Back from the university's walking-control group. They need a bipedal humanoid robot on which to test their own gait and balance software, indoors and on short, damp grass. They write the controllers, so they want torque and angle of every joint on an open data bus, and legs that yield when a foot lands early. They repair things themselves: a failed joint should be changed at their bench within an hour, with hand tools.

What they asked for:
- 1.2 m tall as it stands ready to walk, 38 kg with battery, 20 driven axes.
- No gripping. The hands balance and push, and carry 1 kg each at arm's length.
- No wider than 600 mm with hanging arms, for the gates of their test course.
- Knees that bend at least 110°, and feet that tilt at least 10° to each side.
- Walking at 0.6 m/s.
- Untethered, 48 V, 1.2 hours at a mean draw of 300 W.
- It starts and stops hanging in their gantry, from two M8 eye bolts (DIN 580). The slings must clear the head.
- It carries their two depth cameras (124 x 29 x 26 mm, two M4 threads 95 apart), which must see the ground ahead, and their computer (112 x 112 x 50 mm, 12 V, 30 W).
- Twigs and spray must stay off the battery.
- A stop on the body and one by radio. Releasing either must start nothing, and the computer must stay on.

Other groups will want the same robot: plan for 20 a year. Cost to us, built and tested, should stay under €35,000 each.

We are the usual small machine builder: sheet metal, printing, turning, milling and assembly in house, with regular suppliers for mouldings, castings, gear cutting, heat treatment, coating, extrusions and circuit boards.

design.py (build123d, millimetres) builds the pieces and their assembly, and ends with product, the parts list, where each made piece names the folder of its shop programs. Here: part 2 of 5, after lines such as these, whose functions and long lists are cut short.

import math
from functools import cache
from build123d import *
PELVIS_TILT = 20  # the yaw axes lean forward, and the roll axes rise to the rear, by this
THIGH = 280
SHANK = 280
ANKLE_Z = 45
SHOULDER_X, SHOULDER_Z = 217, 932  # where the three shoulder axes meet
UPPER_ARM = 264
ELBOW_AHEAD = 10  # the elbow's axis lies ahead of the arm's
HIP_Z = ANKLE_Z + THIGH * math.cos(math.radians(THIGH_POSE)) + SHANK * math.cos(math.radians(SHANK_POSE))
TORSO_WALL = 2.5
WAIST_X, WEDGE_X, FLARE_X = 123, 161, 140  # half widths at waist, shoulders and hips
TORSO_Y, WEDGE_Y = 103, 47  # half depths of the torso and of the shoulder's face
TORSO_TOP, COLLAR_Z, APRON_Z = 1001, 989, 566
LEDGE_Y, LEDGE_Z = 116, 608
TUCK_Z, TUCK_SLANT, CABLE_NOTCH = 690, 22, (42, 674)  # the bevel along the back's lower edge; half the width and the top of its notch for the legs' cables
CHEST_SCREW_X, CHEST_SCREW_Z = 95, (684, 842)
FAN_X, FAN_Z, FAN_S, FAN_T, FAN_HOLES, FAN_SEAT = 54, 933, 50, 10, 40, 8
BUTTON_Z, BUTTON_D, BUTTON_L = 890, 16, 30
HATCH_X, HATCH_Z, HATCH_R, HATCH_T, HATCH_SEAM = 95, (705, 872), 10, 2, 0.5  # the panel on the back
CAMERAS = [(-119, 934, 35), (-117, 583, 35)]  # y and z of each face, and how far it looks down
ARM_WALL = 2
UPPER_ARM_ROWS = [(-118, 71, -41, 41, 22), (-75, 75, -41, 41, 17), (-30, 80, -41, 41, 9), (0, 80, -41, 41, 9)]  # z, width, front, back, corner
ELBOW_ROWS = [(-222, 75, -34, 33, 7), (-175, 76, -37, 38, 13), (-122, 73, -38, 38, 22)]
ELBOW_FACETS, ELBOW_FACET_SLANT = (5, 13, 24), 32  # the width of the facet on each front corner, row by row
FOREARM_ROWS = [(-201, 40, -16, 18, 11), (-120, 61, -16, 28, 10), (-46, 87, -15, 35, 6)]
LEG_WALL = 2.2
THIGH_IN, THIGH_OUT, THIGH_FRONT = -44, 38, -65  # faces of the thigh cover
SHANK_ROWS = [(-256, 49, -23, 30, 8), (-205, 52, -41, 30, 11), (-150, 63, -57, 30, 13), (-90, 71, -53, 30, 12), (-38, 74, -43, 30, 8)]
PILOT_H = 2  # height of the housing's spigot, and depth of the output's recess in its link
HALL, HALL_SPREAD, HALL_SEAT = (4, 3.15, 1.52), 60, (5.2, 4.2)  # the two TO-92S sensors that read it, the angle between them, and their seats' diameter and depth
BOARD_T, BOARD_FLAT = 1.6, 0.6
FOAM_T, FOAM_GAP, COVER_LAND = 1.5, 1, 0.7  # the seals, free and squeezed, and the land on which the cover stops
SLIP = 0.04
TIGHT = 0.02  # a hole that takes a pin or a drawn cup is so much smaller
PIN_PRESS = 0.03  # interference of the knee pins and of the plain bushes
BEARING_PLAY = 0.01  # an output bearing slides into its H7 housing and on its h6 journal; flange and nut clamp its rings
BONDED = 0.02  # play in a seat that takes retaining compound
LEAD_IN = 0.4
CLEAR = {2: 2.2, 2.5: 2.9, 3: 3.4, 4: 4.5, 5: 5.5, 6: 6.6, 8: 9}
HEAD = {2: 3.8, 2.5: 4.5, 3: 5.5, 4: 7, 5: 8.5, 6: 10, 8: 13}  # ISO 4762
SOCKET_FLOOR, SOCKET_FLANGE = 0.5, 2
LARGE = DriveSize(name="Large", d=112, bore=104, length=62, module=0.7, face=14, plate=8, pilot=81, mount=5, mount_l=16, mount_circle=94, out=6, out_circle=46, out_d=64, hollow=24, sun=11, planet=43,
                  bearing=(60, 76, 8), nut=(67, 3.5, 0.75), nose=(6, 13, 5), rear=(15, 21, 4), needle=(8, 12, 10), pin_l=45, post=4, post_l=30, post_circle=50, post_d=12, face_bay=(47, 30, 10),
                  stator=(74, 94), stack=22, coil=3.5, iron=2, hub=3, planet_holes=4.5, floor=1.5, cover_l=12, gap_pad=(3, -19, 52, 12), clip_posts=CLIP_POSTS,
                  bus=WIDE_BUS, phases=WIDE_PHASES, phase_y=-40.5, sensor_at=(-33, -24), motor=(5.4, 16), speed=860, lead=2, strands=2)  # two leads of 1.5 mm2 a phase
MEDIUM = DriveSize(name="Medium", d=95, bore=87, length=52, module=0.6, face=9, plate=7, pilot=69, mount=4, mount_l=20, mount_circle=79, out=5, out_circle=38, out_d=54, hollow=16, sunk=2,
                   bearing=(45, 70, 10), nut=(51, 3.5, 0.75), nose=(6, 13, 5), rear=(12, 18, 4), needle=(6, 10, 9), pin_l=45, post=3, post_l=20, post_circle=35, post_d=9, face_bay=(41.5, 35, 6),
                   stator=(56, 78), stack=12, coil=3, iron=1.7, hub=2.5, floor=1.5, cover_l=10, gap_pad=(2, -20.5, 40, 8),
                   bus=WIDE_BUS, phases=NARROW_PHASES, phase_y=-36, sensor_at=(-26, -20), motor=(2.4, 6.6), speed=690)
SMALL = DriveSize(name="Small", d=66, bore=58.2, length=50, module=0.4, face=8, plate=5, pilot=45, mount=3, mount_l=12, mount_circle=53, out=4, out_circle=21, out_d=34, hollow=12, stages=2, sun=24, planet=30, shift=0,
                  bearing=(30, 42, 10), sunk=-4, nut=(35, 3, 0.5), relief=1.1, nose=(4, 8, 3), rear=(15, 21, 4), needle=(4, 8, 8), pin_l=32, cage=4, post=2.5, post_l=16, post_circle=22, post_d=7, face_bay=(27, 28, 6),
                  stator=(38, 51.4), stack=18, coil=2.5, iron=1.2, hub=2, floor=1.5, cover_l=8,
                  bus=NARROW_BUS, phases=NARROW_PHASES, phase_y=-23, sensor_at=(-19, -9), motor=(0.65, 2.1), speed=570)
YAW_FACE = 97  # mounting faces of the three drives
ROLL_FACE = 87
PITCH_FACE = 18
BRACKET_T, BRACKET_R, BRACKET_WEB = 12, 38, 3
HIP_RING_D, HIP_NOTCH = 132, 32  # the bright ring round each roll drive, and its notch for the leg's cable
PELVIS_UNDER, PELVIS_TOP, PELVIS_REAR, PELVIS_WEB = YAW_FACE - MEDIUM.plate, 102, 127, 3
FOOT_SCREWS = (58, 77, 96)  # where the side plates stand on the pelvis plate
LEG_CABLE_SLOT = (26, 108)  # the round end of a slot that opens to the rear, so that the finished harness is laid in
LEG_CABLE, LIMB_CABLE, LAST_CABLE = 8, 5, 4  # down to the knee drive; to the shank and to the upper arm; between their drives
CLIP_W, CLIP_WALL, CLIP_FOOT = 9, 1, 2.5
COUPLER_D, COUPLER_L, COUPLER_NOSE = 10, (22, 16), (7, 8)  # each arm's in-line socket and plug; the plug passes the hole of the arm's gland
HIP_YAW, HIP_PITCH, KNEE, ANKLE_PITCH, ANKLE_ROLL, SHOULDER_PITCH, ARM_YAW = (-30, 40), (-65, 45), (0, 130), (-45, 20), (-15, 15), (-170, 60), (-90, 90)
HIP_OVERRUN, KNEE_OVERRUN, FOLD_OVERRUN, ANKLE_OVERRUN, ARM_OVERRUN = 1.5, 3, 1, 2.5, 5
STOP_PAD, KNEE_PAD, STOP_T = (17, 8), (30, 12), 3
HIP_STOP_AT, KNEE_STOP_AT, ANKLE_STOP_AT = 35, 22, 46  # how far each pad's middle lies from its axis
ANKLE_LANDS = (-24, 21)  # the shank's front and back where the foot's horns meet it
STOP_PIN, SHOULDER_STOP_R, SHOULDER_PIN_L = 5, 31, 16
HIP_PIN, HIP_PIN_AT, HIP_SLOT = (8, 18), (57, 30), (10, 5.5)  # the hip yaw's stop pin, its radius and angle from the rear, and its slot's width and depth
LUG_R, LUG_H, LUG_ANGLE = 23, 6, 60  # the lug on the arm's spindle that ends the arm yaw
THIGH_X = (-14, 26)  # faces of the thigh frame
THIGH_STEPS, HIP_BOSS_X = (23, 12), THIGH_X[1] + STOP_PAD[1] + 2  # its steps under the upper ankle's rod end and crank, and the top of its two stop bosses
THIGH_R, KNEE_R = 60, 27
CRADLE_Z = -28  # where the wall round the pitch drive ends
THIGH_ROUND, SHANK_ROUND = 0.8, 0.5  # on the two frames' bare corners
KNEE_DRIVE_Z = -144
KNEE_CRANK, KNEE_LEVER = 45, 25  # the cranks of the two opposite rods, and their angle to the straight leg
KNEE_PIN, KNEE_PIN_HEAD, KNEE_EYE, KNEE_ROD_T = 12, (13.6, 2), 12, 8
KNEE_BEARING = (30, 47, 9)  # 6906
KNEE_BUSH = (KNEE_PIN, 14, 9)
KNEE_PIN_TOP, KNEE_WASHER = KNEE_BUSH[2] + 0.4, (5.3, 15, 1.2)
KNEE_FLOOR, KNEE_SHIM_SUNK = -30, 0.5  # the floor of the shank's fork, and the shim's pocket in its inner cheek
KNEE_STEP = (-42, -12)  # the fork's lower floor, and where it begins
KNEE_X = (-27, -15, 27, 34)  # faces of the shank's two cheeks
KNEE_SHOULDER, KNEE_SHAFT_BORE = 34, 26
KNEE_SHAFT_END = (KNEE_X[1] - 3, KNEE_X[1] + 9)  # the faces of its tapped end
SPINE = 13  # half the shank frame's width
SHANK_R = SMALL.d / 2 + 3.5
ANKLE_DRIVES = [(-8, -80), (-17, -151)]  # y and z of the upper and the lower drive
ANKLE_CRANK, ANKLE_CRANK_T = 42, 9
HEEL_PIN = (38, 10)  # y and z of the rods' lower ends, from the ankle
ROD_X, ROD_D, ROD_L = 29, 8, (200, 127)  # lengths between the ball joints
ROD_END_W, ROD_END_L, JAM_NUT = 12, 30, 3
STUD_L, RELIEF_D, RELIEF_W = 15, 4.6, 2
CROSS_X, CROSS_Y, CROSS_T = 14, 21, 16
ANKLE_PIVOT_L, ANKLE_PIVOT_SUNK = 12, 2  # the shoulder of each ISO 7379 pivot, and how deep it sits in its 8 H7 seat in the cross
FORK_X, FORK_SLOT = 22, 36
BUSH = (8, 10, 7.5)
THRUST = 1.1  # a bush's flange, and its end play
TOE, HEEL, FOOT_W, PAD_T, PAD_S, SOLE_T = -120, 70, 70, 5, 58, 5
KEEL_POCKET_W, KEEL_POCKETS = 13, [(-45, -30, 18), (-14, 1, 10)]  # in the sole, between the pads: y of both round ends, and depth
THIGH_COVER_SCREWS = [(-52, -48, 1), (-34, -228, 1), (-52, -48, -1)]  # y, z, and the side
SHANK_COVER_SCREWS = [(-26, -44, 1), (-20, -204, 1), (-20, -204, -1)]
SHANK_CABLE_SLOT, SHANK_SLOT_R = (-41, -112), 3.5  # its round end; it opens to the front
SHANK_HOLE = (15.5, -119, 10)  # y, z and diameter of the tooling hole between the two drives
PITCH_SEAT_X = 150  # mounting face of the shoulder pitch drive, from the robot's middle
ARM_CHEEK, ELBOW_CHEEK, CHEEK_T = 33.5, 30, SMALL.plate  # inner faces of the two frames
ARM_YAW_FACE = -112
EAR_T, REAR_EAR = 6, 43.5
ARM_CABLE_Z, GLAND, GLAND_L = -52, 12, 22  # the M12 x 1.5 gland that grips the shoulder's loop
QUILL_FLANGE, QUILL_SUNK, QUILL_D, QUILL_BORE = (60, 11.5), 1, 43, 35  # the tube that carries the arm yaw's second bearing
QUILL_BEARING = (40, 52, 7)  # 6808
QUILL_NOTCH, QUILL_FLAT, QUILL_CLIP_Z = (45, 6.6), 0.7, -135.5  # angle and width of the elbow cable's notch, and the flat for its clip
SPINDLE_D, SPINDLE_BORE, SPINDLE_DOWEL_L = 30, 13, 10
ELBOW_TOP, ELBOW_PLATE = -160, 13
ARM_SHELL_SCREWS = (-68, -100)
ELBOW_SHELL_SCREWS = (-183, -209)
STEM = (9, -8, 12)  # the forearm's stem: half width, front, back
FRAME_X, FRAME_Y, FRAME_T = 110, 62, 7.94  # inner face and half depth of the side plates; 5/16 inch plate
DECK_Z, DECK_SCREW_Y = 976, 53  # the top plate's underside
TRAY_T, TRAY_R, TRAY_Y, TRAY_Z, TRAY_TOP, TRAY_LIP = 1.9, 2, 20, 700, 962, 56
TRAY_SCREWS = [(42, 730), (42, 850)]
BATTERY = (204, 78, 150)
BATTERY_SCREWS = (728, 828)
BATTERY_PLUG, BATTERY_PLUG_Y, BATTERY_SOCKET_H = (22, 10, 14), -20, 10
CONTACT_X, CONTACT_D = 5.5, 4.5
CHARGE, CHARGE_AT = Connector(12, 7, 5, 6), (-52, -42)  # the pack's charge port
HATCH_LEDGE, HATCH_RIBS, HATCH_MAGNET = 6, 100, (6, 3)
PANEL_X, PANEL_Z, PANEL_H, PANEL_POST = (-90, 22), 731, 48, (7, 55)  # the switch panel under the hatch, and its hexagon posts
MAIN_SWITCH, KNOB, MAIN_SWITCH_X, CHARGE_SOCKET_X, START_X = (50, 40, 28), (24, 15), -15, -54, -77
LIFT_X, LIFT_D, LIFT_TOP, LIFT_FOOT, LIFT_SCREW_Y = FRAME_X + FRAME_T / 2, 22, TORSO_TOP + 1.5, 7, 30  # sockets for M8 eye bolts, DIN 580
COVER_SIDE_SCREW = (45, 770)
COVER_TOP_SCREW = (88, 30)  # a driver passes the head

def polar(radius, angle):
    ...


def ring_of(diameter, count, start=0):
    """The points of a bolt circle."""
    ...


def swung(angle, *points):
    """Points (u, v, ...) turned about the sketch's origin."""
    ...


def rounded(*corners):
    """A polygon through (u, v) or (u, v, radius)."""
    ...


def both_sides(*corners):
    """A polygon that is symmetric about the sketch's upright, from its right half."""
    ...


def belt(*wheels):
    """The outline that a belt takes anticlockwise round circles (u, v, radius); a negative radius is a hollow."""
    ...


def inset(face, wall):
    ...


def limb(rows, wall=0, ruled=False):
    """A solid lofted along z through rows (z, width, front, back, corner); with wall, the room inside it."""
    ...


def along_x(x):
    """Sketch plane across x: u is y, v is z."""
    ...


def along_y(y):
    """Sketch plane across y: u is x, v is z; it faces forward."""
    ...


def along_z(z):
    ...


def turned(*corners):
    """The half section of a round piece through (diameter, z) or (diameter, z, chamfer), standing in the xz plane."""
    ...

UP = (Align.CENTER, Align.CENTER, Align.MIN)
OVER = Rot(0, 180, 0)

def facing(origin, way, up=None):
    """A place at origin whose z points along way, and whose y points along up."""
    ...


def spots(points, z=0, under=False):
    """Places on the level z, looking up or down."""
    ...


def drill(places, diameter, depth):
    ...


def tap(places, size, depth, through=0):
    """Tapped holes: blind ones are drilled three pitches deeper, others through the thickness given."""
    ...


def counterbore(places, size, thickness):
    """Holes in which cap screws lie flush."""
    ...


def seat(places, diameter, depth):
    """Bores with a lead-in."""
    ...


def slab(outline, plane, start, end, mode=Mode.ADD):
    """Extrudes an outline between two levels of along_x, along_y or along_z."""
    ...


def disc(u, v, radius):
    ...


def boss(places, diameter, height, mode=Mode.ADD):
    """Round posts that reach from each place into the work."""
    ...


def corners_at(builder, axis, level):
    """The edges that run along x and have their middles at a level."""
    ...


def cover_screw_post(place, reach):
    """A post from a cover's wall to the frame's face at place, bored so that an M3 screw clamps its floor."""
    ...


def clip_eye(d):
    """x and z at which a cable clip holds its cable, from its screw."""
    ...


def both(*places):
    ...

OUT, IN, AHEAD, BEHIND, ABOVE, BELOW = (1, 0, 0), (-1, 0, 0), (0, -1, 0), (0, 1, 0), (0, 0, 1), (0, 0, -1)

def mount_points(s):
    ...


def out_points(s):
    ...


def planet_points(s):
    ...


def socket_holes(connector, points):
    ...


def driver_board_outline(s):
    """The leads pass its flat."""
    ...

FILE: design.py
def make_driver_board(s):
    """Its top, with the bridge and the encoder, faces the rotor. All sockets are on its underside, and all but the bus are plugged before the cover goes on."""
    with BuildPart() as board:
        slab(driver_board_outline(s), along_z, 0, BOARD_T)
        socket_holes(s.bus, [(0, s.socket_y)])
        socket_holes(s.phases, [(0, s.phase_y)])
    return board.part


def make_hall_sensor():
    """Two of them give the output's angle to a few degrees. That tells which turn the rotor is in, and the rotor's encoder gives the rest."""
    with BuildPart() as sensor:
        Box(*HALL, align=UP)
        chamfer(sensor.edges().filter_by(Axis.Y).group_by(Axis.Z)[-1], 0.7)
    return sensor.part


def socket_outline(c, more=0):
    return both_sides((c.width / 2 + more, -c.depth / 2 - more, c.corner + more), (c.width / 2 + more, c.depth / 2 + more, c.corner + more))


def plug_outline(c):
    """A cut corner is the key."""
    half, side, corner = c.width / 2 - c.wall, c.depth / 2 - c.wall, c.corner - c.wall
    return rounded((-half, -side, corner), (half, -side, corner), (half, 0), (half - side, side), (-half, side, corner))


@cache
def make_socket(c, height=None, flange=0):
    """It stands on the board at z = 0; flange is the height of the shoulder for a seal."""
    height = height or c.nose + SOCKET_FLOOR
    with BuildPart() as socket:
        slab(socket_outline(c), along_z, 0, height)
        if flange:
            slab(socket_outline(c, SOCKET_FLANGE), along_z, 0, flange)
        slab(plug_outline(c), along_z, height, height - c.nose, Mode.SUBTRACT)
    return socket.part


def make_bus_socket(s):
    return make_socket(s.bus, s.length + s.board_z, s.board_z - s.floor_z - FOAM_GAP)


@cache
def make_plug(c):
    """An angled plug; on the bus it takes the arriving and the leaving cable. Its latch and sealing lip are left off"""
    with BuildPart() as plug:
        slab(plug_outline(c), along_z, 0, -c.nose)
        slab(socket_outline(c), along_z, 0, c.grip)
        chamfer(plug.edges().group_by(Axis.Z)[-1], 0.3)
    return plug.part


def drive_seat(s, place):
    """Cuts the pilot bore and the six counterbored holes that carry a drive."""
    seat([place * OVER], s.pilot, s.plate)
    counterbore([place * spot for spot in spots(mount_points(s), s.plate)], s.mount, s.plate)


def drive_flange(s, place, thickness, recess=True, sunk=True):
    """Cuts the recess, dowel holes and screw holes by which a link, so thick over the output's face, sits on a drive."""
    if recess:
        seat([place * Pos(0, 0, s.out_z - PILOT_H) * OVER], s.out_d, PILOT_H)
    drill([place * spot for spot in spots(planet_points(s), s.out_z + thickness)], s.needle[0] + 0.1, thickness)
    holes = [place * spot for spot in spots(out_points(s), s.out_z + thickness)]
    if sunk:
        counterbore(holes, s.out, thickness)
    else:
        drill(holes, CLEAR[s.out], thickness)


# ================================================================ outer bodies
@cache
def torso_body(wall=0):
    """The torso's faceted form, common to its three views; with wall, the room inside."""
    front = both_sides((128, APRON_Z), (FLARE_X, 592), (FLARE_X, 678), (WAIST_X, 702), (WAIST_X, 816), (WEDGE_X, 876), (WEDGE_X, 987), (124, TORSO_TOP), (66, TORSO_TOP), (56, COLLAR_Z))
    side = rounded((-TORSO_Y, APRON_Z - 10), (TORSO_Y - (TUCK_Z - APRON_Z + 10) * math.tan(math.radians(TUCK_SLANT)), APRON_Z - 10), (TORSO_Y, TUCK_Z),
                   (TORSO_Y, TORSO_TOP + 10), (-TORSO_Y, TORSO_TOP + 10), (-TORSO_Y, 632), (-LEDGE_Y, LEDGE_Z))
    plan = both_sides((102, -LEDGE_Y - 4), (WEDGE_X + 4, -WEDGE_Y), (WEDGE_X + 4, WEDGE_Y), (102, LEDGE_Y + 4))
    with BuildPart(mode=Mode.PRIVATE) as body:
        extrude(along_y(0) * inset(front, wall), amount=LEDGE_Y + 10, both=True)
        extrude(along_x(0) * inset(side, wall), amount=WEDGE_X + 10, both=True, mode=Mode.INTERSECT)
        extrude(inset(plan, wall), amount=TORSO_TOP + 20, dir=(0, 0, 1), mode=Mode.INTERSECT)
        if not wall:
            fillet(body.edges(), TORSO_WALL)
    return body.part


def head_body(rows, wall=0, ruled=False):
    """A solid lofted from face to nape; with wall, the room inside it."""
    with BuildPart(mode=Mode.PRIVATE) as body:
        loft([along_y(y) * both_sides((jaw / 2 - wall, chin + wall, lower - wall), (brow / 2 - wall, crown - wall, upper - wall)) for y, brow, jaw, chin, crown, upper, lower in rows], ruled=ruled)
    return body.part


@cache
def upper_arm_body(wall=0):
    _, width, front, back, corner = UPPER_ARM_ROWS[-1]
    with BuildPart(mode=Mode.PRIVATE) as body:
        add(limb(UPPER_ARM_ROWS, wall, ruled=True))
        barrel = rounded((0, front + wall), (width / 2 - wall, front + wall, corner - wall), (width / 2 - wall, back - wall, corner - wall), (0, back - wall))
        revolve(barrel, Axis((0, 0, 0), (0, -1, 0)), 180)
    return body.part


def thigh_body(wall=0):
    """The thigh cover's form: a straight ridge over the knee rod, and beside it a face that falls away to the knee."""
    front = THIGH_FRONT + wall
    face = rounded((front, 10), (front, -185, 220 - wall), (front + 21, -THIGH - 4, 40 - wall), (front + 40, -THIGH - 38), (30, -THIGH - 38), (30, 10))
    ridge = rounded((front, -140), (front, -THIGH + 34 + wall), (0, -THIGH + 34 + wall), (0, -140))
    with BuildPart(mode=Mode.PRIVATE) as body:
        slab(face, along_x, THIGH_IN + wall, THIGH_OUT - wall)
        slab(ridge, along_x, THIGH_IN + wall, -8 - wall)
        outer = body.faces().sort_by(Axis.X)[-1]
        fillet(outer.edges().filter_by(lambda edge: edge.center().Y < 0 and edge.center().Z > -THIGH - 37), 7 - wall)
        chamfer(body.faces().sort_by(Axis.X)[0].edges().sort_by(Axis.Y)[0], 3 - wall * 0.6)
    return body.part


# ================================================================ hip and leg
YAW_SEAT = facing((0, 0, YAW_FACE), BELOW, AHEAD)
ROLL_SEAT = facing((0, ROLL_FACE, 0), AHEAD, BELOW)
ROLL_FLANGE = facing((0, ROLL_FACE, 0), AHEAD, OUT)
PITCH_SEAT = facing((PITCH_FACE, 0, 0), OUT, AHEAD)
PITCH_FLANGE = facing((PITCH_FACE, 0, 0), OUT, BEHIND)
KNEE_SEAT = facing((THIGH_X[0] + LARGE.plate, 0, KNEE_DRIVE_Z), IN, BEHIND)
ANKLE_SEATS = [facing((side * (SPINE - SMALL.plate), y, z), (side, 0, 0), (0, SHANK_CABLE_SLOT[0] - y, SHANK_CABLE_SLOT[1] - z)) for side, (y, z) in zip((1, -1), ANKLE_DRIVES)]
LEVERS = ring_of(2 * KNEE_CRANK, 2, 90 + KNEE_LEVER)  # the knee pins on the shank
KNEE_ROD = THIGH + KNEE_DRIVE_Z
THIGH_COVER_PLACES = [facing((THIGH_X[side > 0], y, z), (side, 0, 0)) for y, z, side in THIGH_COVER_SCREWS]
SHANK_COVER_PLACES = [facing((KNEE_X[3] if z > -100 else side * SPINE, y, z), (side, 0, 0)) for y, z, side in SHANK_COVER_SCREWS]
ANKLE_PITCH_PINS = [facing((side * CROSS_X, 0, 0), (side, 0, 0)) for side in (1, -1)]
ANKLE_ROLL_PINS = [facing((0, side * CROSS_Y, 0), (0, side, 0)) for side in (1, -1)]
HEEL_PINS = [facing((side * (ROD_X - ROD_END_W / 2), *HEEL_PIN), (side, 0, 0)) for side in (1, -1)]
HIP_STOPS = [(PELVIS_TILT - end + side * HIP_OVERRUN, side) for end, side in zip(HIP_PITCH, (1, -1))]  # the roll bracket's angle on the thigh at each stop, and the edge that meets it
HIP_PADS = [Rot(angle, 0, 0) * facing((THIGH_X[1] + 1.5 + STOP_PAD[1] / 2, HIP_STOP_AT, side * (BRACKET_R + STOP_T)), (0, 0, -side), OUT) for angle, side in HIP_STOPS]
KNEE_PAD_PLACE = Pos(sum(THIGH_X) / 2, -KNEE_STOP_AT, KNEE_FLOOR)
SHANK_PADS = [facing((0, y, ANKLE_STOP_AT - SHANK), (0, y, 0)) for y in ANKLE_LANDS]
FORK_R = 14
ROLL_STOP_X, ROLL_STOP_Z = map(round, swung(-ANKLE_ROLL[1] - ANKLE_OVERRUN, (FORK_X, -FORK_R))[0])  # where the fork's cheek comes down on the foot
FOOT_PADS = [facing((side * ROLL_STOP_X, 0, ROLL_STOP_Z - STOP_T), ABOVE, OUT) for side in (1, -1)]
FOLD_PAD = Pos(0, 0, -THIGH) * Rot(KNEE[1] + FOLD_OVERRUN, 0, 0) * facing((0, ANKLE_DRIVES[0][0] + SHANK_R + STOP_T, ANKLE_DRIVES[0][1]), AHEAD)
HIP_STOP_PINS = spots([polar(HIP_PIN_AT[0], 90 + side * HIP_PIN_AT[1]) for side in (1, -1)], PELVIS_UNDER - 1)  # the bracket serves both hips; the inner hole is used
RING_CLIP = facing((0, ROLL_FACE - CLIP_W / 2, -LARGE.d / 2 - 0.5), BELOW)
THIGH_CLIP = facing((THIGH_X[1], -6, -208), OUT, BEHIND)
SHANK_CLIP = facing((KNEE_X[0], -23, -18), IN, BELOW)


def make_hip_yaw_bracket():
    """Hangs from the yaw drive's output and ends in the ring that carries the roll drive."""
    top = PELVIS_UNDER - 1
    under, front = top - BRACKET_T, ROLL_FACE - LARGE.plate
    with BuildPart() as bracket:
        with BuildSketch(mode=Mode.PRIVATE) as ring:
            Circle(HIP_RING_D / 2)
            Rectangle(2 * BRACKET_R, top, align=(Align.CENTER, Align.MIN))
            fillet(ring.vertices().filter_by_position(Axis.Y, 20, HIP_RING_D / 2), 12)
        slab(ring.face(), along_y, front, ROLL_FACE)
        slab(rounded((-BRACKET_R, top), (-BRACKET_R, under), (front, under, 10), (front, 64), (ROLL_FACE, 64), (ROLL_FACE, top)), along_x, -BRACKET_R, BRACKET_R)
        with BuildSketch(along_z(top)):  # rounds the end under the drive
            Rectangle(2 * BRACKET_R, BRACKET_R, align=(Align.CENTER, Align.MAX))
            Circle(BRACKET_R, mode=Mode.SUBTRACT)
        extrude(amount=-BRACKET_T, mode=Mode.SUBTRACT)
        slab(both_sides((HIP_NOTCH / 2, -HIP_RING_D), (HIP_NOTCH / 2, RING_CLIP.position.Z, 5)), along_y, front, ROLL_FACE, Mode.SUBTRACT)
        tap([RING_CLIP], 3, 7)
        drill(HIP_STOP_PINS, HIP_PIN[0] - TIGHT, BRACKET_T)
        drive_flange(MEDIUM, YAW_SEAT, BRACKET_T - PILOT_H)
        drive_seat(LARGE, ROLL_SEAT)
    return bracket.part


def make_hip_roll_bracket():
    """Joins the roll drive's output to the pitch drive's, on the thigh's outer side."""
    rear, inner = ROLL_FACE - LARGE.plate - 1, PITCH_FACE + LARGE.plate + 1
    front, outer = rear - BRACKET_T, inner + BRACKET_T
    with BuildPart() as bracket:
        slab(rounded((-BRACKET_R, rear), (-BRACKET_R, front), (inner, front, 5), (inner, -BRACKET_R), (outer, -BRACKET_R), (outer, rear, 8)), along_z, -BRACKET_R, BRACKET_R)
        slab(rounded((-BRACKET_R, -BRACKET_R, BRACKET_R - 2), (rear, -BRACKET_R), (rear, BRACKET_R), (-BRACKET_R, BRACKET_R, BRACKET_R - 2)), along_x, -BRACKET_R, outer, Mode.INTERSECT)
        slab(rounded((-BRACKET_R, -BRACKET_R, BRACKET_R - 2), (outer, -BRACKET_R), (outer, BRACKET_R), (-BRACKET_R, BRACKET_R, BRACKET_R - 2)), along_y, -BRACKET_R, rear, Mode.INTERSECT)
        slab(rounded((38, -28, 6), (56, -28, 6), (56, 28, 6), (38, 28, 6)), along_x, outer, outer - 6, Mode.SUBTRACT)
        for place in (ROLL_FLANGE, PITCH_FLANGE):
            drive_flange(LARGE, place, BRACKET_T - PILOT_H)
            drill([place * Pos(0, 0, LARGE.out_z) * OVER], LARGE.hollow, BRACKET_T - PILOT_H - BRACKET_WEB)  # hollow inside the screws, as the output is
        drill([ROLL_FLANGE * spot for spot in spots(out_points(LARGE), LARGE.plate + BRACKET_T + 7)], HEAD[LARGE.out] + 0.5, 6)  # the heads pass the fillet
    return bracket.part


@cache
def make_left_thigh_frame():
    """The pitch drive goes in from the inner side, the knee drive from the outer. The hollows at the back clear hip and shank.
    Two bosses stop it against the roll bracket's edges, its nose stops the knee just past straight, and a land at the back stops the fold."""
    (inner, outer), (rod_step, crank_step) = THIGH_X, THIGH_STEPS
    room, drive, waist = LARGE.d / 2 + 0.5, (0, KNEE_DRIVE_Z, THIGH_R), KNEE_DRIVE_Z / 2
    (nose_y, nose_z), = swung(-KNEE_OVERRUN, (1 - KNEE_STOP_AT - KNEE_PAD[1] / 2, 4 - KNEE_R))
    near, far, edge = HIP_STOP_AT - STOP_PAD[0] / 2, HIP_STOP_AT + STOP_PAD[0] / 2, BRACKET_R + STOP_T
    crank, *land = (tuple((FOLD_PAD * Pos(0, v, w)).position)[1:] for v, w in ((0, SHANK_R + STOP_T), (5, 0), (-5, 0)))
    outline = lambda *back: belt((0, 0, THIGH_R), drive, (nose_y, nose_z - THIGH, 4), (0, -THIGH, KNEE_R), *back, drive, (34, waist, -17))
    with BuildPart() as frame:
        slab(outline((46, 42 - THIGH, -30), *((*corner, 0) for corner in land)), along_x, inner, crank_step)
        slab(outline((*crank, -ANKLE_CRANK - 8.5)), along_x, crank_step, outer)  # the upper ankle crank swings in this hollow
        slab(belt((50, -190, 30), (32, -236, 20)), along_x, rod_step, outer, Mode.SUBTRACT)  # and its rod end over this step
        slab(disc(0, 0, room), along_x, inner, PITCH_FACE, Mode.SUBTRACT)
        slab(both_sides((THIGH_R + 5, CRADLE_Z), (THIGH_R + 5, THIGH_R + 5)), along_x, inner, PITCH_FACE, Mode.SUBTRACT)
        fillet(corners_at(frame, Axis.Z, CRADLE_Z), THIGH_ROUND)
        slab(disc(0, KNEE_DRIVE_Z, room), along_x, inner + LARGE.plate, outer, Mode.SUBTRACT)
        slab(belt((-42, waist + 8, 13), (-45, waist - 15, 10), (-8, waist, 11)), along_x, inner, outer, Mode.SUBTRACT)
        slab(belt((-22, -219, 8), (-23, -249, 8), (1, -243, 8), (1, -225, 8)), along_x, inner, outer, Mode.SUBTRACT)
        slab(disc(-37, -202, 8), along_x, inner, outer, Mode.SUBTRACT)
        for angle, side in HIP_STOPS:
            block = swung(angle, (near, side * edge), (far, side * edge), (far, side * THIGH_R), (near, side * THIGH_R))
            stop = (rounded(*block) & disc(0, 0, THIGH_R)).face()
            slab(stop.fillet_2d(THIGH_ROUND, stop.vertices().sort_by_distance(block[0])[:2]), along_x, outer, HIP_BOSS_X)
        drive_seat(LARGE, PITCH_SEAT)
        drive_seat(LARGE, KNEE_SEAT)
        seat([facing((outer, 0, -THIGH), OUT), facing((inner, 0, -THIGH), IN)], KNEE_BEARING[1] + BONDED, KNEE_BEARING[2])
        drill([facing((outer, 0, -THIGH), OUT)], KNEE_BEARING[1] - 3, outer - inner)
        tap([*THIGH_COVER_PLACES, THIGH_CLIP], 3, 7)
    return frame.part


def make_right_thigh_frame():
    return mirror(make_left_thigh_frame(), Plane.YZ)


@cache
def make_left_thigh_cover():
    with BuildPart() as cover:
        add(thigh_body())
        add(thigh_body(LEG_WALL), mode=Mode.SUBTRACT)
        slab(rounded((-70, -7), (-70, -THIGH - 18), (-22, -THIGH - 18, 8), (-28, -THIGH + 20, 30), (-22, -200, 60), (-22, -7)), along_x, THIGH_IN, THIGH_OUT, Mode.INTERSECT)
        slab(disc(0, 0, LARGE.d / 2 + 2), along_x, THIGH_IN, 0, Mode.SUBTRACT)
        slab(disc(0, 0, BRACKET_R + 17), along_x, 0, THIGH_OUT, Mode.SUBTRACT)
        slab(disc(0, KNEE_DRIVE_Z, LARGE.d / 2 + 1.5), along_x, 0, THIGH_OUT, Mode.SUBTRACT)
        slab(both_sides((80, -THIGH - 40), (80, -THIGH + 38)), along_x, THIGH_IN + 3.5, -12, Mode.SUBTRACT)  # the knee lever comes through here
        for place in THIGH_COVER_PLACES:
            cover_screw_post(place, min(THIGH_OUT - place.position.X, place.position.X - THIGH_IN) - 1)
    return cover.part


def make_right_thigh_cover():
    return mirror(make_left_thigh_cover(), Plane.YZ)


def knee_pin_seats(places):
    """Each pin is pressed in from the back, until its head lies in the counterbore."""
    drill(places, KNEE_PIN - PIN_PRESS, BRACKET_T)
    drill(places, KNEE_PIN_HEAD[0] + 0.4, KNEE_PIN_HEAD[1])


def make_knee_crank():
    """One rod pushes while the other pulls, so the bearings of drive and knee carry none of the torque."""
    base, hub = LARGE.out_z - PILOT_H, (0, 0, LARGE.out_d / 2 + 3)
    with BuildPart() as crank:
        slab(belt(hub, (0, KNEE_CRANK, KNEE_EYE), hub, (0, -KNEE_CRANK, KNEE_EYE)), along_z, base, base + BRACKET_T)
        drive_flange(LARGE, Pos(), BRACKET_T - PILOT_H)
        drill([Pos(0, 0, base + BRACKET_T)], LARGE.hollow, BRACKET_T)
        knee_pin_seats(spots(ring_of(2 * KNEE_CRANK, 2, 90), base, under=True))
    return crank.part


def make_knee_rod():
    with BuildPart() as rod:
        with BuildSketch() as outline:
            with Locations((0, 0), (0, KNEE_ROD)):
                Circle(KNEE_EYE - 1)
            Rectangle(13, KNEE_ROD, align=(Align.CENTER, Align.MIN))
            fillet(outline.vertices().filter_by_position(Axis.Y, 2, KNEE_ROD - 2), 20)
        extrude(amount=KNEE_ROD_T)
        seat(spots([(0, 0), (0, KNEE_ROD)], under=True), KNEE_BUSH[1], KNEE_ROD_T)
    return rod.part


def knee_pin_section():
    head, neck = KNEE_PIN_HEAD[0], KNEE_PIN_HEAD[1] - BRACKET_T
    return turned((0, -BRACKET_T), (head, -BRACKET_T, 0.3), (head, neck), (KNEE_PIN, neck), (KNEE_PIN, KNEE_PIN_TOP, LEAD_IN), (0, KNEE_PIN_TOP))


def make_knee_pin():
    """It sits in crank or lever below z = 0; the rod's bush runs on it above, and a screwed washer keeps the rod on."""
    with BuildPart() as pin:
        revolve(knee_pin_section(), Axis.Z)
        tap([Pos(0, 0, KNEE_PIN_TOP)], 5, 11)
    return pin.part


def knee_shaft_section():
    (end, floor), step, top, d = KNEE_SHAFT_END, THIGH_X[1], KNEE_X[3], KNEE_BEARING[0]
    return turned((0, end), (d, end, 0.8), (d, step), (KNEE_SHOULDER - SLIP, step, 0.3), (KNEE_SHOULDER - SLIP, top, 0.5), (KNEE_SHAFT_BORE, top, 0.5), (KNEE_SHAFT_BORE, floor), (0, floor))


def make_knee_shaft():
    """Its shoulder bears on the outer bearing; one screw draws its end into the shank's inner cheek."""
    end, floor = KNEE_SHAFT_END
    with BuildPart() as shaft:
        revolve(knee_shaft_section(), Axis.Z)
        tap([Pos(0, 0, end) * OVER], 6, floor - end, floor - end)
    return shaft.part


@cache
def make_left_shank_frame():
    """A spine with a pocket for each ankle drive, forked at the knee and at the ankle. The inner cheek is the knee's double lever."""
    (upper, lower), room, ring, end = ANKLE_DRIVES, SMALL.d / 2 + 0.5, SHANK_R, FORK_SLOT + SHANK_ROUND - SHANK
    cheek, (slot_y, slot_z), (front, back), land = [(-32, -62, 6), (0, -50, 6), (0, 0, 25)], SHANK_CABLE_SLOT, ANKLE_LANDS, ANKLE_STOP_AT + STOP_PAD[1] - SHANK
    spine = belt((*upper, ring), (*LEVERS[1], -8), (0, 0, 20), (*upper, ring), (*lower, ring), (front - 40, land, -40), (front + SHANK_ROUND, end, SHANK_ROUND), (back - SHANK_ROUND, end, SHANK_ROUND), (back, land, 0))
    lever = belt(cheek[0], (*LEVERS[1], KNEE_EYE), (0, 0, 22), (*LEVERS[0], KNEE_EYE))
    with BuildPart() as frame:
        slab(spine, along_x, -SPINE, SPINE)
        slab(belt(*cheek), along_x, KNEE_X[1], KNEE_X[3])
        slab(lever, along_x, KNEE_X[0], KNEE_X[1])
        slab((spine & lever).face(), along_x, KNEE_X[1], -SPINE)
        slab(belt((-7, 48 - SHANK, 7), (0, -SHANK, FORK_R), (7, 48 - SHANK, 7)), along_x, -FORK_X, FORK_X)
        for floor, start in ((KNEE_FLOOR, -50), KNEE_STEP):  # the knee's fork, stepped so that the thigh folds into it
            slab(rounded((KNEE_X[1], floor, 5), (KNEE_X[2], floor, 5), (KNEE_X[2], 60), (KNEE_X[1], 60)), along_y, start, 50, Mode.SUBTRACT)
        slab(both_sides((CROSS_X + THRUST, -SHANK - 20), (CROSS_X + THRUST, FORK_SLOT - SHANK, 5)), along_y, -40, 40, Mode.SUBTRACT)
        slab(disc(*upper, room), along_x, KNEE_X[0], SPINE - SMALL.plate, Mode.SUBTRACT)
        slab(belt((*upper, room), (upper[0] + 24, upper[1] + 30, 8)), along_x, SPINE, KNEE_X[3], Mode.SUBTRACT)  # room for the crank
        fillet([corners_at(frame, Axis.X, sum(faces) / 2).sort_by(Axis.Z)[0] for faces in ((SPINE, KNEE_X[3]), (KNEE_X[0], -SPINE))], SHANK_ROUND)  # the cheeks' points
        slab(disc(*lower, room), along_x, SMALL.plate - SPINE, SPINE, Mode.SUBTRACT)
        for side in (1, -1):
            slab(belt((-5, -197, 8), (-6, -211, 8), (10, -213, 6), (11, -186, 6)), along_x, side * 2, side * SPINE, Mode.SUBTRACT)
        slab(belt((slot_y, slot_z, SHANK_SLOT_R), (slot_y - 20, slot_z, SHANK_SLOT_R)), along_x, -SPINE, SPINE, Mode.SUBTRACT)
        fillet([corners_at(frame, Axis.Z, slot_z + side * SHANK_SLOT_R).sort_by(Axis.Y)[0] for side in (1, -1)], SHANK_ROUND)
        drill([facing((SPINE, *SHANK_HOLE[:2]), OUT)], SHANK_HOLE[2], 2 * SPINE)
        for place in ANKLE_SEATS:
            drive_seat(SMALL, place)
        seat([facing((KNEE_X[3], 0, 0), OUT)], KNEE_SHOULDER, KNEE_X[3] - KNEE_X[1] + KNEE_SHIM_SUNK)
        drill([facing((KNEE_X[1], 0, 0), OUT)], KNEE_BEARING[0] + SLIP, 3)
        counterbore([facing((KNEE_X[0], 0, 0), IN)], 6, 9)
        knee_pin_seats([facing((KNEE_X[1], *pin), OUT) for pin in LEVERS])
        drill([facing((FORK_X, 0, -SHANK), OUT)], BUSH[1], 2 * FORK_X)
        tap([*SHANK_COVER_PLACES, SHANK_CLIP], 3, 7)
    return frame.part


def make_right_shank_frame():
    return mirror(make_left_shank_frame(), Plane.YZ)


@cache
def make_left_shank_cover():
    (upper, lower), room = ANKLE_DRIVES, SMALL.d / 2 + 1.5
    with BuildPart() as cover:
        add(limb(SHANK_ROWS))
        add(limb(SHANK_ROWS, LEG_WALL), mode=Mode.SUBTRACT)
        slab(rounded((-70, -39), (-70, -255), (-8, -255, 6), (-10, -200, 40), (-22, -140, 60), (-16, -39, 6)), along_x, -50, 50, Mode.INTERSECT)
        for side, drive in ((-1, upper), (1, lower)):  # each drive's back stands out through one side
            slab(belt((*drive, room), (*SHANK_CABLE_SLOT, 5)), along_x, 0, side * 50, Mode.SUBTRACT)
        slab(both_sides((16, -SHANK), (16, 58 - SHANK, 6)), along_y, -45, 0, Mode.SUBTRACT)  # room for the foot's horn
        slab(both_sides((FORK_X + 0.4, -SHANK), (FORK_X + 0.4, 56 - SHANK)), along_y, -15, 0, Mode.SUBTRACT)  # and for the ankle's fork
        for place, reach in zip(SHANK_COVER_PLACES, (2.5, 12, 12)):
            cover_screw_post(place, reach)
    return cover.part


def make_right_shank_cover():
    return mirror(make_left_shank_cover(), Plane.YZ)

def make_ankle_crank():
    base = SMALL.out_z - PILOT_H
    with BuildPart() as crank:
        slab(belt((0, 0, SMALL.out_d / 2 + 2.5), (0, ANKLE_CRANK, 7)), along_z, base, base + ANKLE_CRANK_T)
        drive_flange(SMALL, Pos(), ANKLE_CRANK_T - PILOT_H, sunk=False)
        tap([Pos(0, ANKLE_CRANK, base + ANKLE_CRANK_T)], 6, ANKLE_CRANK_T, ANKLE_CRANK_T)
    return crank.part


def rod_shoulder(length):
    return length / 2 - ROD_END_L - JAM_NUT - 2.5


def ankle_rod_section(length):
    """An M6 stud at each end, with a relief, for rod end and jam nut."""
    half = rod_shoulder(length)
    side = [(0, half + STUD_L), (6, half + STUD_L, 0.7), (6, half + RELIEF_W), (RELIEF_D, half + RELIEF_W), (RELIEF_D, half), (ROD_D, half, 0.4)]
    return turned(*side, *[(d, -z, *more) for d, z, *more in reversed(side)])


def ankle_rod(length):
    with BuildPart() as rod:
        revolve(ankle_rod_section(length), Axis.Z)
    return rod.part


def make_long_ankle_rod():
    return ankle_rod(ROD_L[0])


def make_short_ankle_rod():
    return ankle_rod(ROD_L[1])


def make_ankle_cross():
    """The pivots' shoulders bear in its seats, and their threads only hold them in."""
    arm = CROSS_T / 2
    with BuildPart() as cross:
        slab(both_sides((arm, -CROSS_Y), (arm, -arm, 5), (CROSS_X, -arm), (CROSS_X, arm), (arm, arm, 5), (arm, CROSS_Y)), along_z, -arm, arm)
        tap(ANKLE_PITCH_PINS[:1], 6, 2 * CROSS_X, 2 * CROSS_X)
        tap(ANKLE_ROLL_PINS, 6, 12.5 + ANKLE_PIVOT_SUNK, CROSS_Y)
        seat(ANKLE_PITCH_PINS + ANKLE_ROLL_PINS, BUSH[0], ANKLE_PIVOT_SUNK)
    return cross.part


def make_foot():
    """Its origin is the ankle. A keel carries the two lugs of the roll axis, the block that the rods pull on, and a horn for each end of the pitch.
    The rib across it takes the pads that end the roll."""
    sole, lug, block, rib = PAD_T - ANKLE_Z, CROSS_Y + THRUST, ROD_X - ROD_END_W / 2 - 2, ROLL_STOP_Z - STOP_T
    deck, front, back, top, low, high = sole + SOLE_T, HEEL_PIN[0] - 7, HEEL_PIN[0] + 7, HEEL_PIN[1] + 7, ANKLE_STOP_AT - 5, ANKLE_STOP_AT + 5
    shin, calf = ANKLE_LANDS[0] - STOP_T, ANKLE_LANDS[1] + STOP_T
    toe_horn = swung(ANKLE_OVERRUN - ANKLE_PITCH[0], (shin, low), (shin, high), (shin - 8, high, 4))
    heel_horn = swung(-ANKLE_OVERRUN - ANKLE_PITCH[1], (calf + 6, high, 3), (calf, high), (calf, 22, 4))
    with BuildPart() as foot:
        slab(both_sides((FOOT_W / 2, TOE, 20), (FOOT_W / 2, -50, 60), (26, -10, 60), (32, 20, 40), (32, HEEL, 18)), along_z, sole, deck)
        slab(rounded((TOE + 6, sole), (HEEL - 1, sole), (HEEL - 1, deck), (HEEL - 8, deck, 10), (heel_horn[0][0], -18, 10), *heel_horn, (lug, heel_horn[2][1]), (lug, rib, 7), (-lug, rib, 7), (-lug, 10),
                     (-lug - 8, 10), (-lug - 8, -17, 7), (toe_horn[0][0], -17, 7), *toe_horn, (toe_horn[2][0], -24, 8), (TOE + 14, deck, 30), (TOE + 6, deck)), along_x, -10, 10)
        slab(rounded((front - 6, sole), (back + 6, sole), (back + 6, deck), (back, deck, 5), (back, top, 6.5), (front, top, 6.5), (front, deck, 5), (front - 6, deck)), along_x, -block, block)
        slab(both_sides((STOP_PAD[0] / 2 + 6, sole), (STOP_PAD[0] / 2 + 6, deck), (STOP_PAD[0] / 2, deck, 5), (STOP_PAD[0] / 2, rib)), along_x, -ROLL_STOP_X - STOP_PAD[1] / 2, ROLL_STOP_X + STOP_PAD[1] / 2)
        for *ends, depth in KEEL_POCKETS:
            slab(belt(*((0, y, KEEL_POCKET_W / 2) for y in ends)), along_z, sole, sole + depth, Mode.SUBTRACT)
        drill([facing((0, lug + 8, 0), BEHIND)], BUSH[1], 2 * lug + 16)
        drill([facing((0, side * HEEL, 0), (0, side, 0)) for side in (1, -1)], 14, HEEL - lug - 8)  # the pivots go in here
        boss(HEEL_PINS, 10, 2)  # the rod ends tilt clear of the block
        tap(HEEL_PINS, 6, 10)
    return foot.part


def make_foot_pad():
    with BuildPart() as pad:
        with BuildSketch():
            RectangleRounded(PAD_S, PAD_S, 16)
        extrude(amount=PAD_T)
    return pad.part


def stop_pad(size):
    with BuildPart() as pad:
        with BuildSketch():
            RectangleRounded(*size, 1.5)
        extrude(amount=STOP_T)
    return pad.part


def make_stop_pad():
    return stop_pad(STOP_PAD)


def make_knee_pad():
    return stop_pad(KNEE_PAD)


# ================================================================ arm
SHOULDER_PITCH_SEAT = facing((PITCH_SEAT_X - SHOULDER_X, 0, 0), OUT, BEHIND)
SHOULDER_ROLL_SEAT = facing((0, -ARM_CHEEK, 0), AHEAD, BELOW)
SHOULDER_ROLL_FLANGE = facing((0, -ARM_CHEEK, 0), AHEAD, OUT)
ARM_YAW_SEAT = facing((0, 0, ARM_YAW_FACE), BELOW, AHEAD)
ELBOW_AXIS = Pos(0, -ELBOW_AHEAD, -UPPER_ARM)
ELBOW_SEAT = facing((-ELBOW_CHEEK, 0, 0), IN, ABOVE)
SHOULDER_PIVOT = facing((0, ARM_CHEEK + CHEEK_T, 0), BEHIND)
ELBOW_PIVOT = facing((ELBOW_CHEEK + CHEEK_T, 0, 0), OUT)
ARM_SHELL_PLACES = {side: [facing((0, side * (ARM_CHEEK + CHEEK_T), z), (0, side, 0)) for z in ARM_SHELL_SCREWS] for side in (-1, 1)}
ELBOW_SHELL_PLACES = [facing((side * (ELBOW_CHEEK + CHEEK_T), 0, z), (side, 0, 0)) for side in (1, -1) for z in ELBOW_SHELL_SCREWS]
QUILL_TOP, SPINDLE_TOP, SPINDLE_END = ARM_YAW_FACE - SMALL.plate, ARM_YAW_FACE - SMALL.out_z, ELBOW_TOP - QUILL_BEARING[2] - 0.5
QUILL_SCREW_PLACES = spots(ring_of(SMALL.mount_circle, 6, 30), QUILL_TOP, under=True)
SPINDLE_DOWELS = [ARM_YAW_SEAT * spot for spot in spots(planet_points(SMALL), ARM_YAW_FACE - ELBOW_TOP + ELBOW_PLATE)]
QUILL_CLIP = facing((0, QUILL_D / 2 - QUILL_FLAT, QUILL_CLIP_Z), BEHIND, IN)
ELBOW_CLIP = Rot(0, 0, -30) * Pos(-16, 0, ELBOW_TOP - ELBOW_PLATE) * OVER
GLAND_PLACE = facing((0, ARM_CHEEK, ARM_CABLE_Z), AHEAD)
WRIST = FOREARM_ROWS[0][0]
FORK_HUB_R = SHOULDER_STOP_R + 4
# The fork serves both arms, so it has a hole for the stop pin on each side of its middle; the upper one is used.
SHOULDER_STOP_PINS = [facing((PITCH_SEAT_X - SHOULDER_X + MEDIUM.plate + 1 + BRACKET_T, *polar(SHOULDER_STOP_R, side * sum(SHOULDER_PITCH) / 2)), OUT) for side in (-1, 1)]


def make_shoulder_fork():
    """Sits on the pitch drive; the roll drive's output is screwed to its front ear, and the rear ear has a bush."""
    hub = PITCH_SEAT_X - SHOULDER_X + MEDIUM.plate + 1
    base, inner, front, rear = hub + 4, hub + BRACKET_T, -ARM_CHEEK - SMALL.out_z, REAR_EAR
    with BuildPart() as fork:
        slab(rounded((base, front - EAR_T, 6), (25, front - EAR_T), (25, front), (inner, front, 7), (inner, rear, 7), (25, rear), (25, rear + EAR_T), (base, rear + EAR_T, 6)), along_z, -37, 37)
        slab(belt((base, FORK_HUB_R + 0.5, 0), (base, -FORK_HUB_R - 0.5, 0), (inner + 4, -23.5, 12), (0, 0, 21), (inner + 4, 23.5, 12)), along_y, -60, 60, Mode.INTERSECT)
        slab(disc(0, 0, FORK_HUB_R), along_x, hub, base)
        drill(SHOULDER_STOP_PINS, STOP_PIN - TIGHT, BRACKET_T)
        drive_flange(MEDIUM, SHOULDER_PITCH_SEAT, BRACKET_T - PILOT_H)
        drive_flange(SMALL, SHOULDER_ROLL_FLANGE, EAR_T, recess=False, sunk=False)
        seat([facing((0, rear + EAR_T, 0), BEHIND)], BUSH[1], EAR_T)
    return fork.part


def cheek_outline(centre, radius, far, half):
    """A round end on a strip that runs to the level far."""
    with BuildSketch(mode=Mode.PRIVATE) as cheek:
        with Locations(centre):
            Circle(radius)
        with Locations((0, (far + centre[1]) / 2)):
            Rectangle(2 * half, abs(far - centre[1]))
        fillet(cheek.vertices().filter_by(lambda v: abs(abs(v.X) - half) < 0.01 and abs(v.Y - far) > 1), 14)
    return cheek.face()


def quill_notches():
    """One serves the left arm, the other the right."""
    angle, width = QUILL_NOTCH
    return [belt(*((*polar(QUILL_FLANGE[0] / 2 + reach, 90 + side * angle), width / 2) for reach in (-1, 8))) for side in (1, -1)]


def make_upper_arm_frame():
    """A U: the roll drive hangs on its front cheek, the yaw drive stands on its floor, and the quill is centred under it."""
    outer, under, half = ARM_CHEEK + CHEEK_T, QUILL_TOP - QUILL_SUNK, 17
    with BuildPart() as frame:
        for side in (1, -1):
            slab(cheek_outline((0, 0), 31.5, under, half), along_y, side * ARM_CHEEK, side * outer)
        slab(both_sides((half, -outer), (half, 3 - ARM_CHEEK, 7), (32, -14, 20), (32, 14, 20), (half, ARM_CHEEK - 3, 7), (half, outer)), along_z, under, ARM_YAW_FACE)
        for side in (1, -1):  # reliefs, so that the drive's rim sits down in the corners
            slab(disc(side * (ARM_CHEEK - 3.1), ARM_YAW_FACE + 3.1, 4.6), along_x, -35, 35, Mode.SUBTRACT)
        rib = [(ARM_CHEEK - 7, 6, 3), (ARM_CHEEK, 13, 12), (ARM_CHEEK, 19), (outer, 19)]  # it takes the pivot's thread
        slab(rounded(*rib, *[(y, -z, *radius) for y, z, *radius in reversed(rib)]), along_x, -12, 12)
        drill([Pos(0, 0, QUILL_TOP)], QUILL_FLANGE[0], QUILL_SUNK)
        for notch in quill_notches():
            slab(notch, along_z, under, ARM_YAW_FACE, Mode.SUBTRACT)
        drive_seat(SMALL, SHOULDER_ROLL_SEAT)
        drive_seat(SMALL, ARM_YAW_SEAT)
        tap(QUILL_SCREW_PLACES, 3, SMALL.plate, SMALL.plate)
        tap([SHOULDER_PIVOT], 6, CHEEK_T + 7, CHEEK_T + 7)
        tap([GLAND_PLACE], GLAND, CHEEK_T, CHEEK_T)
        tap(ARM_SHELL_PLACES[1] + ARM_SHELL_PLACES[-1], 3, CHEEK_T, CHEEK_T)
    return frame.part


def sector(hub, radius, sweep, root, corner):
    """A disc with a sector of a larger one at its front."""
    with BuildSketch(mode=Mode.PRIVATE) as outline:
        Circle(radius)
        add(rounded((0, 0), *(polar(3 * radius, 270 + share * sweep) for share in (-0.5, -0.25, 0.25, 0.5))), mode=Mode.INTERSECT)
        Circle(hub)
        for reach, blend in ((radius, corner), (hub, root))[:1 + bool(root)]:
            fillet([outline.vertices().sort_by_distance((*polar(reach, 270 + side * sweep / 2), 0))[0] for side in (1, -1)], blend)
    return outline.face()


def lug_pocket():
    return sector(QUILL_BORE / 2 - 1, LUG_R + 0.5, LUG_ANGLE + ARM_YAW[1] - ARM_YAW[0] + 2 * ARM_OVERRUN, 0, 1.7)


def quill_section():
    (flange, thick), (seat_d, _, width) = QUILL_FLANGE, QUILL_BEARING
    return turned((QUILL_BORE, QUILL_TOP - 1), (SMALL.pilot + 1, QUILL_TOP - 1), (SMALL.pilot + 1, QUILL_TOP), (flange - SLIP, QUILL_TOP, 0.3), (flange - SLIP, QUILL_TOP - thick, 0.3), (QUILL_D, QUILL_TOP - thick),
                  (QUILL_D, ELBOW_TOP), (seat_d - BEARING_PLAY, ELBOW_TOP), (seat_d - BEARING_PLAY, ELBOW_TOP - width, LEAD_IN), (QUILL_BORE, ELBOW_TOP - width, 0.3))


def make_arm_quill():
    """It reaches down into the elbow link, so that the lower arm hangs in two bearings 52 apart. The pocket in its flange ends the arm yaw."""
    with BuildPart() as quill:
        revolve(quill_section(), Axis.Z)
        slab(lug_pocket(), along_z, QUILL_TOP, SPINDLE_TOP - LUG_H - 0.4, Mode.SUBTRACT)
        for notch in quill_notches():
            slab(notch, along_z, QUILL_TOP, QUILL_TOP - QUILL_FLANGE[1], Mode.SUBTRACT)
        drill([place * OVER for place in QUILL_SCREW_PLACES], CLEAR[3], QUILL_FLANGE[1])
        slab(both_sides((QUILL_D, ELBOW_TOP), (QUILL_D, QUILL_TOP - QUILL_FLANGE[1])), along_y, QUILL_D / 2 - QUILL_FLAT, QUILL_D, Mode.SUBTRACT)
        tap([QUILL_CLIP], 3, 4, 4)
    return quill.part


def make_arm_spindle():
    """It turns in the quill. Six long screws clamp it between the yaw drive's output and the elbow frame, and dowels at both ends carry the torque."""
    length = SPINDLE_TOP - SPINDLE_END
    with BuildPart() as spindle:
        slab(disc(0, 0, SPINDLE_D / 2), along_z, SPINDLE_END, SPINDLE_TOP)
        slab(sector(SPINDLE_D / 2, LUG_R, LUG_ANGLE, 2.5, 1.3), along_z, SPINDLE_TOP - LUG_H, SPINDLE_TOP)
        drill([Pos(0, 0, SPINDLE_TOP)], SPINDLE_BORE, length)
        drill([ARM_YAW_SEAT * spot for spot in spots(out_points(SMALL), SMALL.out_z, under=True)], CLEAR[SMALL.out], length)
        drill([ARM_YAW_SEAT * spot for spot in (*spots(planet_points(SMALL), SMALL.out_z, under=True), *spots(planet_points(SMALL), SMALL.out_z + length))], SMALL.needle[0] + 0.1, 6)
    return spindle.part


def upper_arm_shell(side):
    with BuildPart() as shell:
        add(upper_arm_body())
        add(upper_arm_body(ARM_WALL), mode=Mode.SUBTRACT)
        slab(both_sides((50, -130), (50, 50)), along_y, side * 0.2, side * 50, Mode.INTERSECT)
        for place in ARM_SHELL_PLACES[side]:
            cover_screw_post(place, 2)
        drill([facing((0, side * 45, 0), (0, side, 0))], 12 if side > 0 else SMALL.out_d + 2, 10)
        if side > 0:
            drill([facing((0, 45, ARM_CABLE_Z), BEHIND)], GLAND + 0.6, 10)
    return shell.part


def make_front_arm_shell():
    return upper_arm_shell(-1)


def make_rear_arm_shell():
    return upper_arm_shell(1)


@cache
def make_left_elbow_frame():
    """A U upside down. Its plate is screwed to the spindle, and holds the bearing that runs on the quill."""
    outer, under, half = ELBOW_CHEEK + CHEEK_T, ELBOW_TOP - ELBOW_PLATE, 20
    with BuildPart() as frame:
        slab(both_sides((outer, -UPPER_ARM - 35), (outer, ELBOW_TOP)), along_y, -45, 45)
        slab(both_sides((ELBOW_CHEEK, -UPPER_ARM - 40), (ELBOW_CHEEK, under, 5)), along_y, -45, 45, Mode.SUBTRACT)
        slab(cheek_outline((-ELBOW_AHEAD, -UPPER_ARM), 31.5, ELBOW_TOP, half), along_x, -outer, outer, Mode.INTERSECT)
        with BuildSketch(mode=Mode.PRIVATE) as plate:
            Circle(QUILL_BEARING[1] / 2 + 3.5)
            Rectangle(2 * outer, 2 * half)
            fillet(plate.vertices().filter_by(lambda corner: abs(corner.X) < outer - 1), 8)
        slab(plate.face(), along_z, under, ELBOW_TOP)
        seat([Pos(0, 0, ELBOW_TOP)], QUILL_BEARING[1] + BONDED, QUILL_BEARING[2])
        drill([Pos(0, 0, ELBOW_TOP)], QUILL_BEARING[1] - 3, ELBOW_TOP - SPINDLE_END)
        drill([ARM_YAW_SEAT * spot for spot in spots(out_points(SMALL), ARM_YAW_FACE - under)], CLEAR[SMALL.out], ELBOW_PLATE)
        drill(SPINDLE_DOWELS, SMALL.needle[0] - TIGHT, ELBOW_PLATE)
        tap([ELBOW_CLIP], 3, SPINDLE_END - under, SPINDLE_END - under)
        drive_seat(SMALL, ELBOW_AXIS * ELBOW_SEAT)
        drill([ELBOW_AXIS * ELBOW_PIVOT], 6.1, CHEEK_T)  # a nut clamps the pivot here
        tap(ELBOW_SHELL_PLACES, 3, CHEEK_T, CHEEK_T)
    return frame.part


def make_right_elbow_frame():
    return mirror(make_left_elbow_frame(), Plane.YZ)


def elbow_body(wall=0):
    slope = math.tan(math.radians(ELBOW_FACET_SLANT))
    with BuildPart(mode=Mode.PRIVATE) as body:
        loft([along_z(z) * both_sides((width / 2 - facet - 0.3 * wall, front + wall, 5 - wall), (width / 2 - wall, front + wall + slope * (facet - 0.7 * wall), 5 - wall), (width / 2 - wall, back - wall, corner - wall))
              for (z, width, front, back, corner), facet in zip(ELBOW_ROWS, ELBOW_FACETS)])
    return body.part


def make_elbow_shell():
    with BuildPart() as shell:
        add(elbow_body())
        add(elbow_body(ARM_WALL), mode=Mode.SUBTRACT)
        for place in ELBOW_SHELL_PLACES:
            cover_screw_post(place, 2.6)
    return shell.part


@cache
def make_left_forearm_frame():
    """A Y: its inner cheek is screwed to the elbow drive's output, and the outer one has a bush."""
    inner, (half, front, back), end = ELBOW_CHEEK + SMALL.out_z, STEM, WRIST + ARM_WALL
    outer = inner + EAR_T
    with BuildPart() as frame:
        slab(both_sides((half, end), (half, -64, 20), (36, -46), (outer, -36, 10), (outer, 30)), along_y, -30, 30)
        slab(both_sides((inner, -35, 6), (inner, 35)), along_y, -30, 30, Mode.SUBTRACT)
        slab(belt((0, 0, 22), (front - 30, -46, -30), (front, end, 0), (back, end, 0), (back + 30, -46, -30)), along_x, -outer, outer, Mode.INTERSECT)
        for face, floor in ((front, front + 8), (back, back - 8)):
            slab(belt((0, end + 32, 6), (0, -62, 6)), along_y, face, floor, Mode.SUBTRACT)
        drive_flange(SMALL, ELBOW_SEAT, EAR_T, recess=False, sunk=False)
        seat([facing((outer, 0, 0), OUT)], BUSH[1], EAR_T)
        tap([facing((0, (front + back) / 2, end), BELOW)], 8, 16)
    return frame.part


def make_right_forearm_frame():
    return mirror(make_left_forearm_frame(), Plane.YZ)


def make_forearm_shell():
    """It slides over the stem, and the hand clamps its floor. A cowl at the top runs under the elbow shell."""
    (half, front, back), top = STEM, FOREARM_ROWS[-1][0]
    with BuildPart() as shell:
        add(limb(FOREARM_ROWS))
        add(limb(FOREARM_ROWS, ARM_WALL), mode=Mode.SUBTRACT)
        slab(both_sides((18.5, -14.5, 9.5), (18.5, 16.5, 9.5)), along_z, WRIST, WRIST + 12)
        slab(both_sides((half + 0.2, front - 0.2), (half + 0.2, back + 0.2)), along_z, WRIST + ARM_WALL, WRIST + 12, Mode.SUBTRACT)
        drill([facing((0, (front + back) / 2, WRIST), BELOW)], CLEAR[8], ARM_WALL)
        slab(both_sides((42, back + 2), (42, 33.5, 4.5)), along_z, top - ARM_WALL, top)
        slab(rounded((-15, top), (-13, top), (-14.5, -38), (-25, -24.5), (-27, -26), (-16.5, -39.5)), along_x, -26, 26)
    return shell.part


# ================================================================ torso and head, drawn in the robot's own frame
PELVIS = Pos(0, 0, HIP_Z) * Rot(PELVIS_TILT, 0, 0)
FRAME_OUT, DECK_TOP, FRAME_TOP = FRAME_X + FRAME_T, DECK_Z + FRAME_T, DECK_Z + 10
FOOT_PLACES = [facing((FRAME_X + FRAME_T / 2, y, PELVIS_UNDER), BELOW) for y in FOOT_SCREWS]
PELVIS_CLIP = Pos(LEG_CABLE_SLOT[0] - clip_eye(LEG_CABLE)[0], LEG_CABLE_SLOT[1] - 15, PELVIS_TOP)
SHOULDER_CLIP = facing((FRAME_X, 54, 888), IN, AHEAD)
COUPLER_PLACE = SHOULDER_CLIP * facing((clip_eye(COUPLER_D)[0], COUPLER_L[0] - CLIP_W / 2, clip_eye(COUPLER_D)[1]), BEHIND)  # where socket and plug meet
LIFT_PLACE, LIFT_HOLES = Pos(LIFT_X, 0, FRAME_TOP), [(0, side * LIFT_SCREW_Y) for side in (-1, 1)]
IMU_PLACE, RECEIVER_PLACE = Pos(0, -10, PELVIS_TOP), Pos(0, 60, PELVIS_TOP)
SHOULDER_MOUNT = facing((FRAME_OUT, 0, SHOULDER_Z), OUT, BEHIND)
DECK_PLACES = [facing((FRAME_OUT, side * DECK_SCREW_Y, DECK_Z + FRAME_T / 2), OUT) for side in (-1, 1)]
TRAY_PLACES = [facing((FRAME_OUT, y, z), OUT) for y, z in TRAY_SCREWS]
BATTERY_PLACES = [facing((FRAME_X + FRAME_T / 2, -FRAME_Y, z), AHEAD) for z in BATTERY_SCREWS]
COVER_PLACES = {side: [facing((FRAME_OUT, side * COVER_SIDE_SCREW[0], COVER_SIDE_SCREW[1]), OUT), Pos(COVER_TOP_SCREW[0], side * COVER_TOP_SCREW[1], DECK_TOP)] for side in (-1, 1)}
CAMERA_PLACES = [Pos(0, y, z) * Rot(down, 0, 0) * facing((0, 0, 0), AHEAD) for y, z, down in CAMERAS]
CONTACT_PLACES = spots([(CONTACT_X, 0), (-CONTACT_X, 0)], BATTERY_PLUG[2])  # plus and minus, on the plug's top
CHEST_SCREW_PLACES = both(*(facing((CHEST_SCREW_X, -TORSO_Y, z), AHEAD) for z in CHEST_SCREW_Z))
FAN_PLACES = [facing((side * FAN_X, TORSO_Y - FAN_SEAT, FAN_Z), AHEAD) for side in (1, -1)]
BATTERY_PLUG_PLACE = Pos(0, BATTERY_PLUG_Y, TRAY_Z + TRAY_T + BATTERY[2] + BATTERY_SOCKET_H)
CHARGE_PLUG_PLACE = Pos(*CHARGE_AT, TRAY_Z + TRAY_T + BATTERY[2] + CHARGE.nose + SOCKET_FLOOR)
BUTTON_PLACE = facing((0, TORSO_Y, BUTTON_Z), BEHIND)
PANEL_Y = TRAY_Y + TRAY_T + PANEL_POST[1]
MAIN_SWITCH_PLACE = facing((MAIN_SWITCH_X, PANEL_Y, PANEL_Z), AHEAD)
CHARGE_SOCKET_PLACE, START_PLACE = (facing((x, PANEL_Y + TRAY_T, PANEL_Z), BEHIND) for x in (CHARGE_SOCKET_X, START_X))
MAGNET_PLACES = both(*(facing((HATCH_X - 2 * HATCH_LEDGE, TORSO_Y - HATCH_T - TORSO_WALL, z), BEHIND) for z in (HATCH_Z[0] + 2 * HATCH_LEDGE, HATCH_Z[1] - 2 * HATCH_LEDGE)))
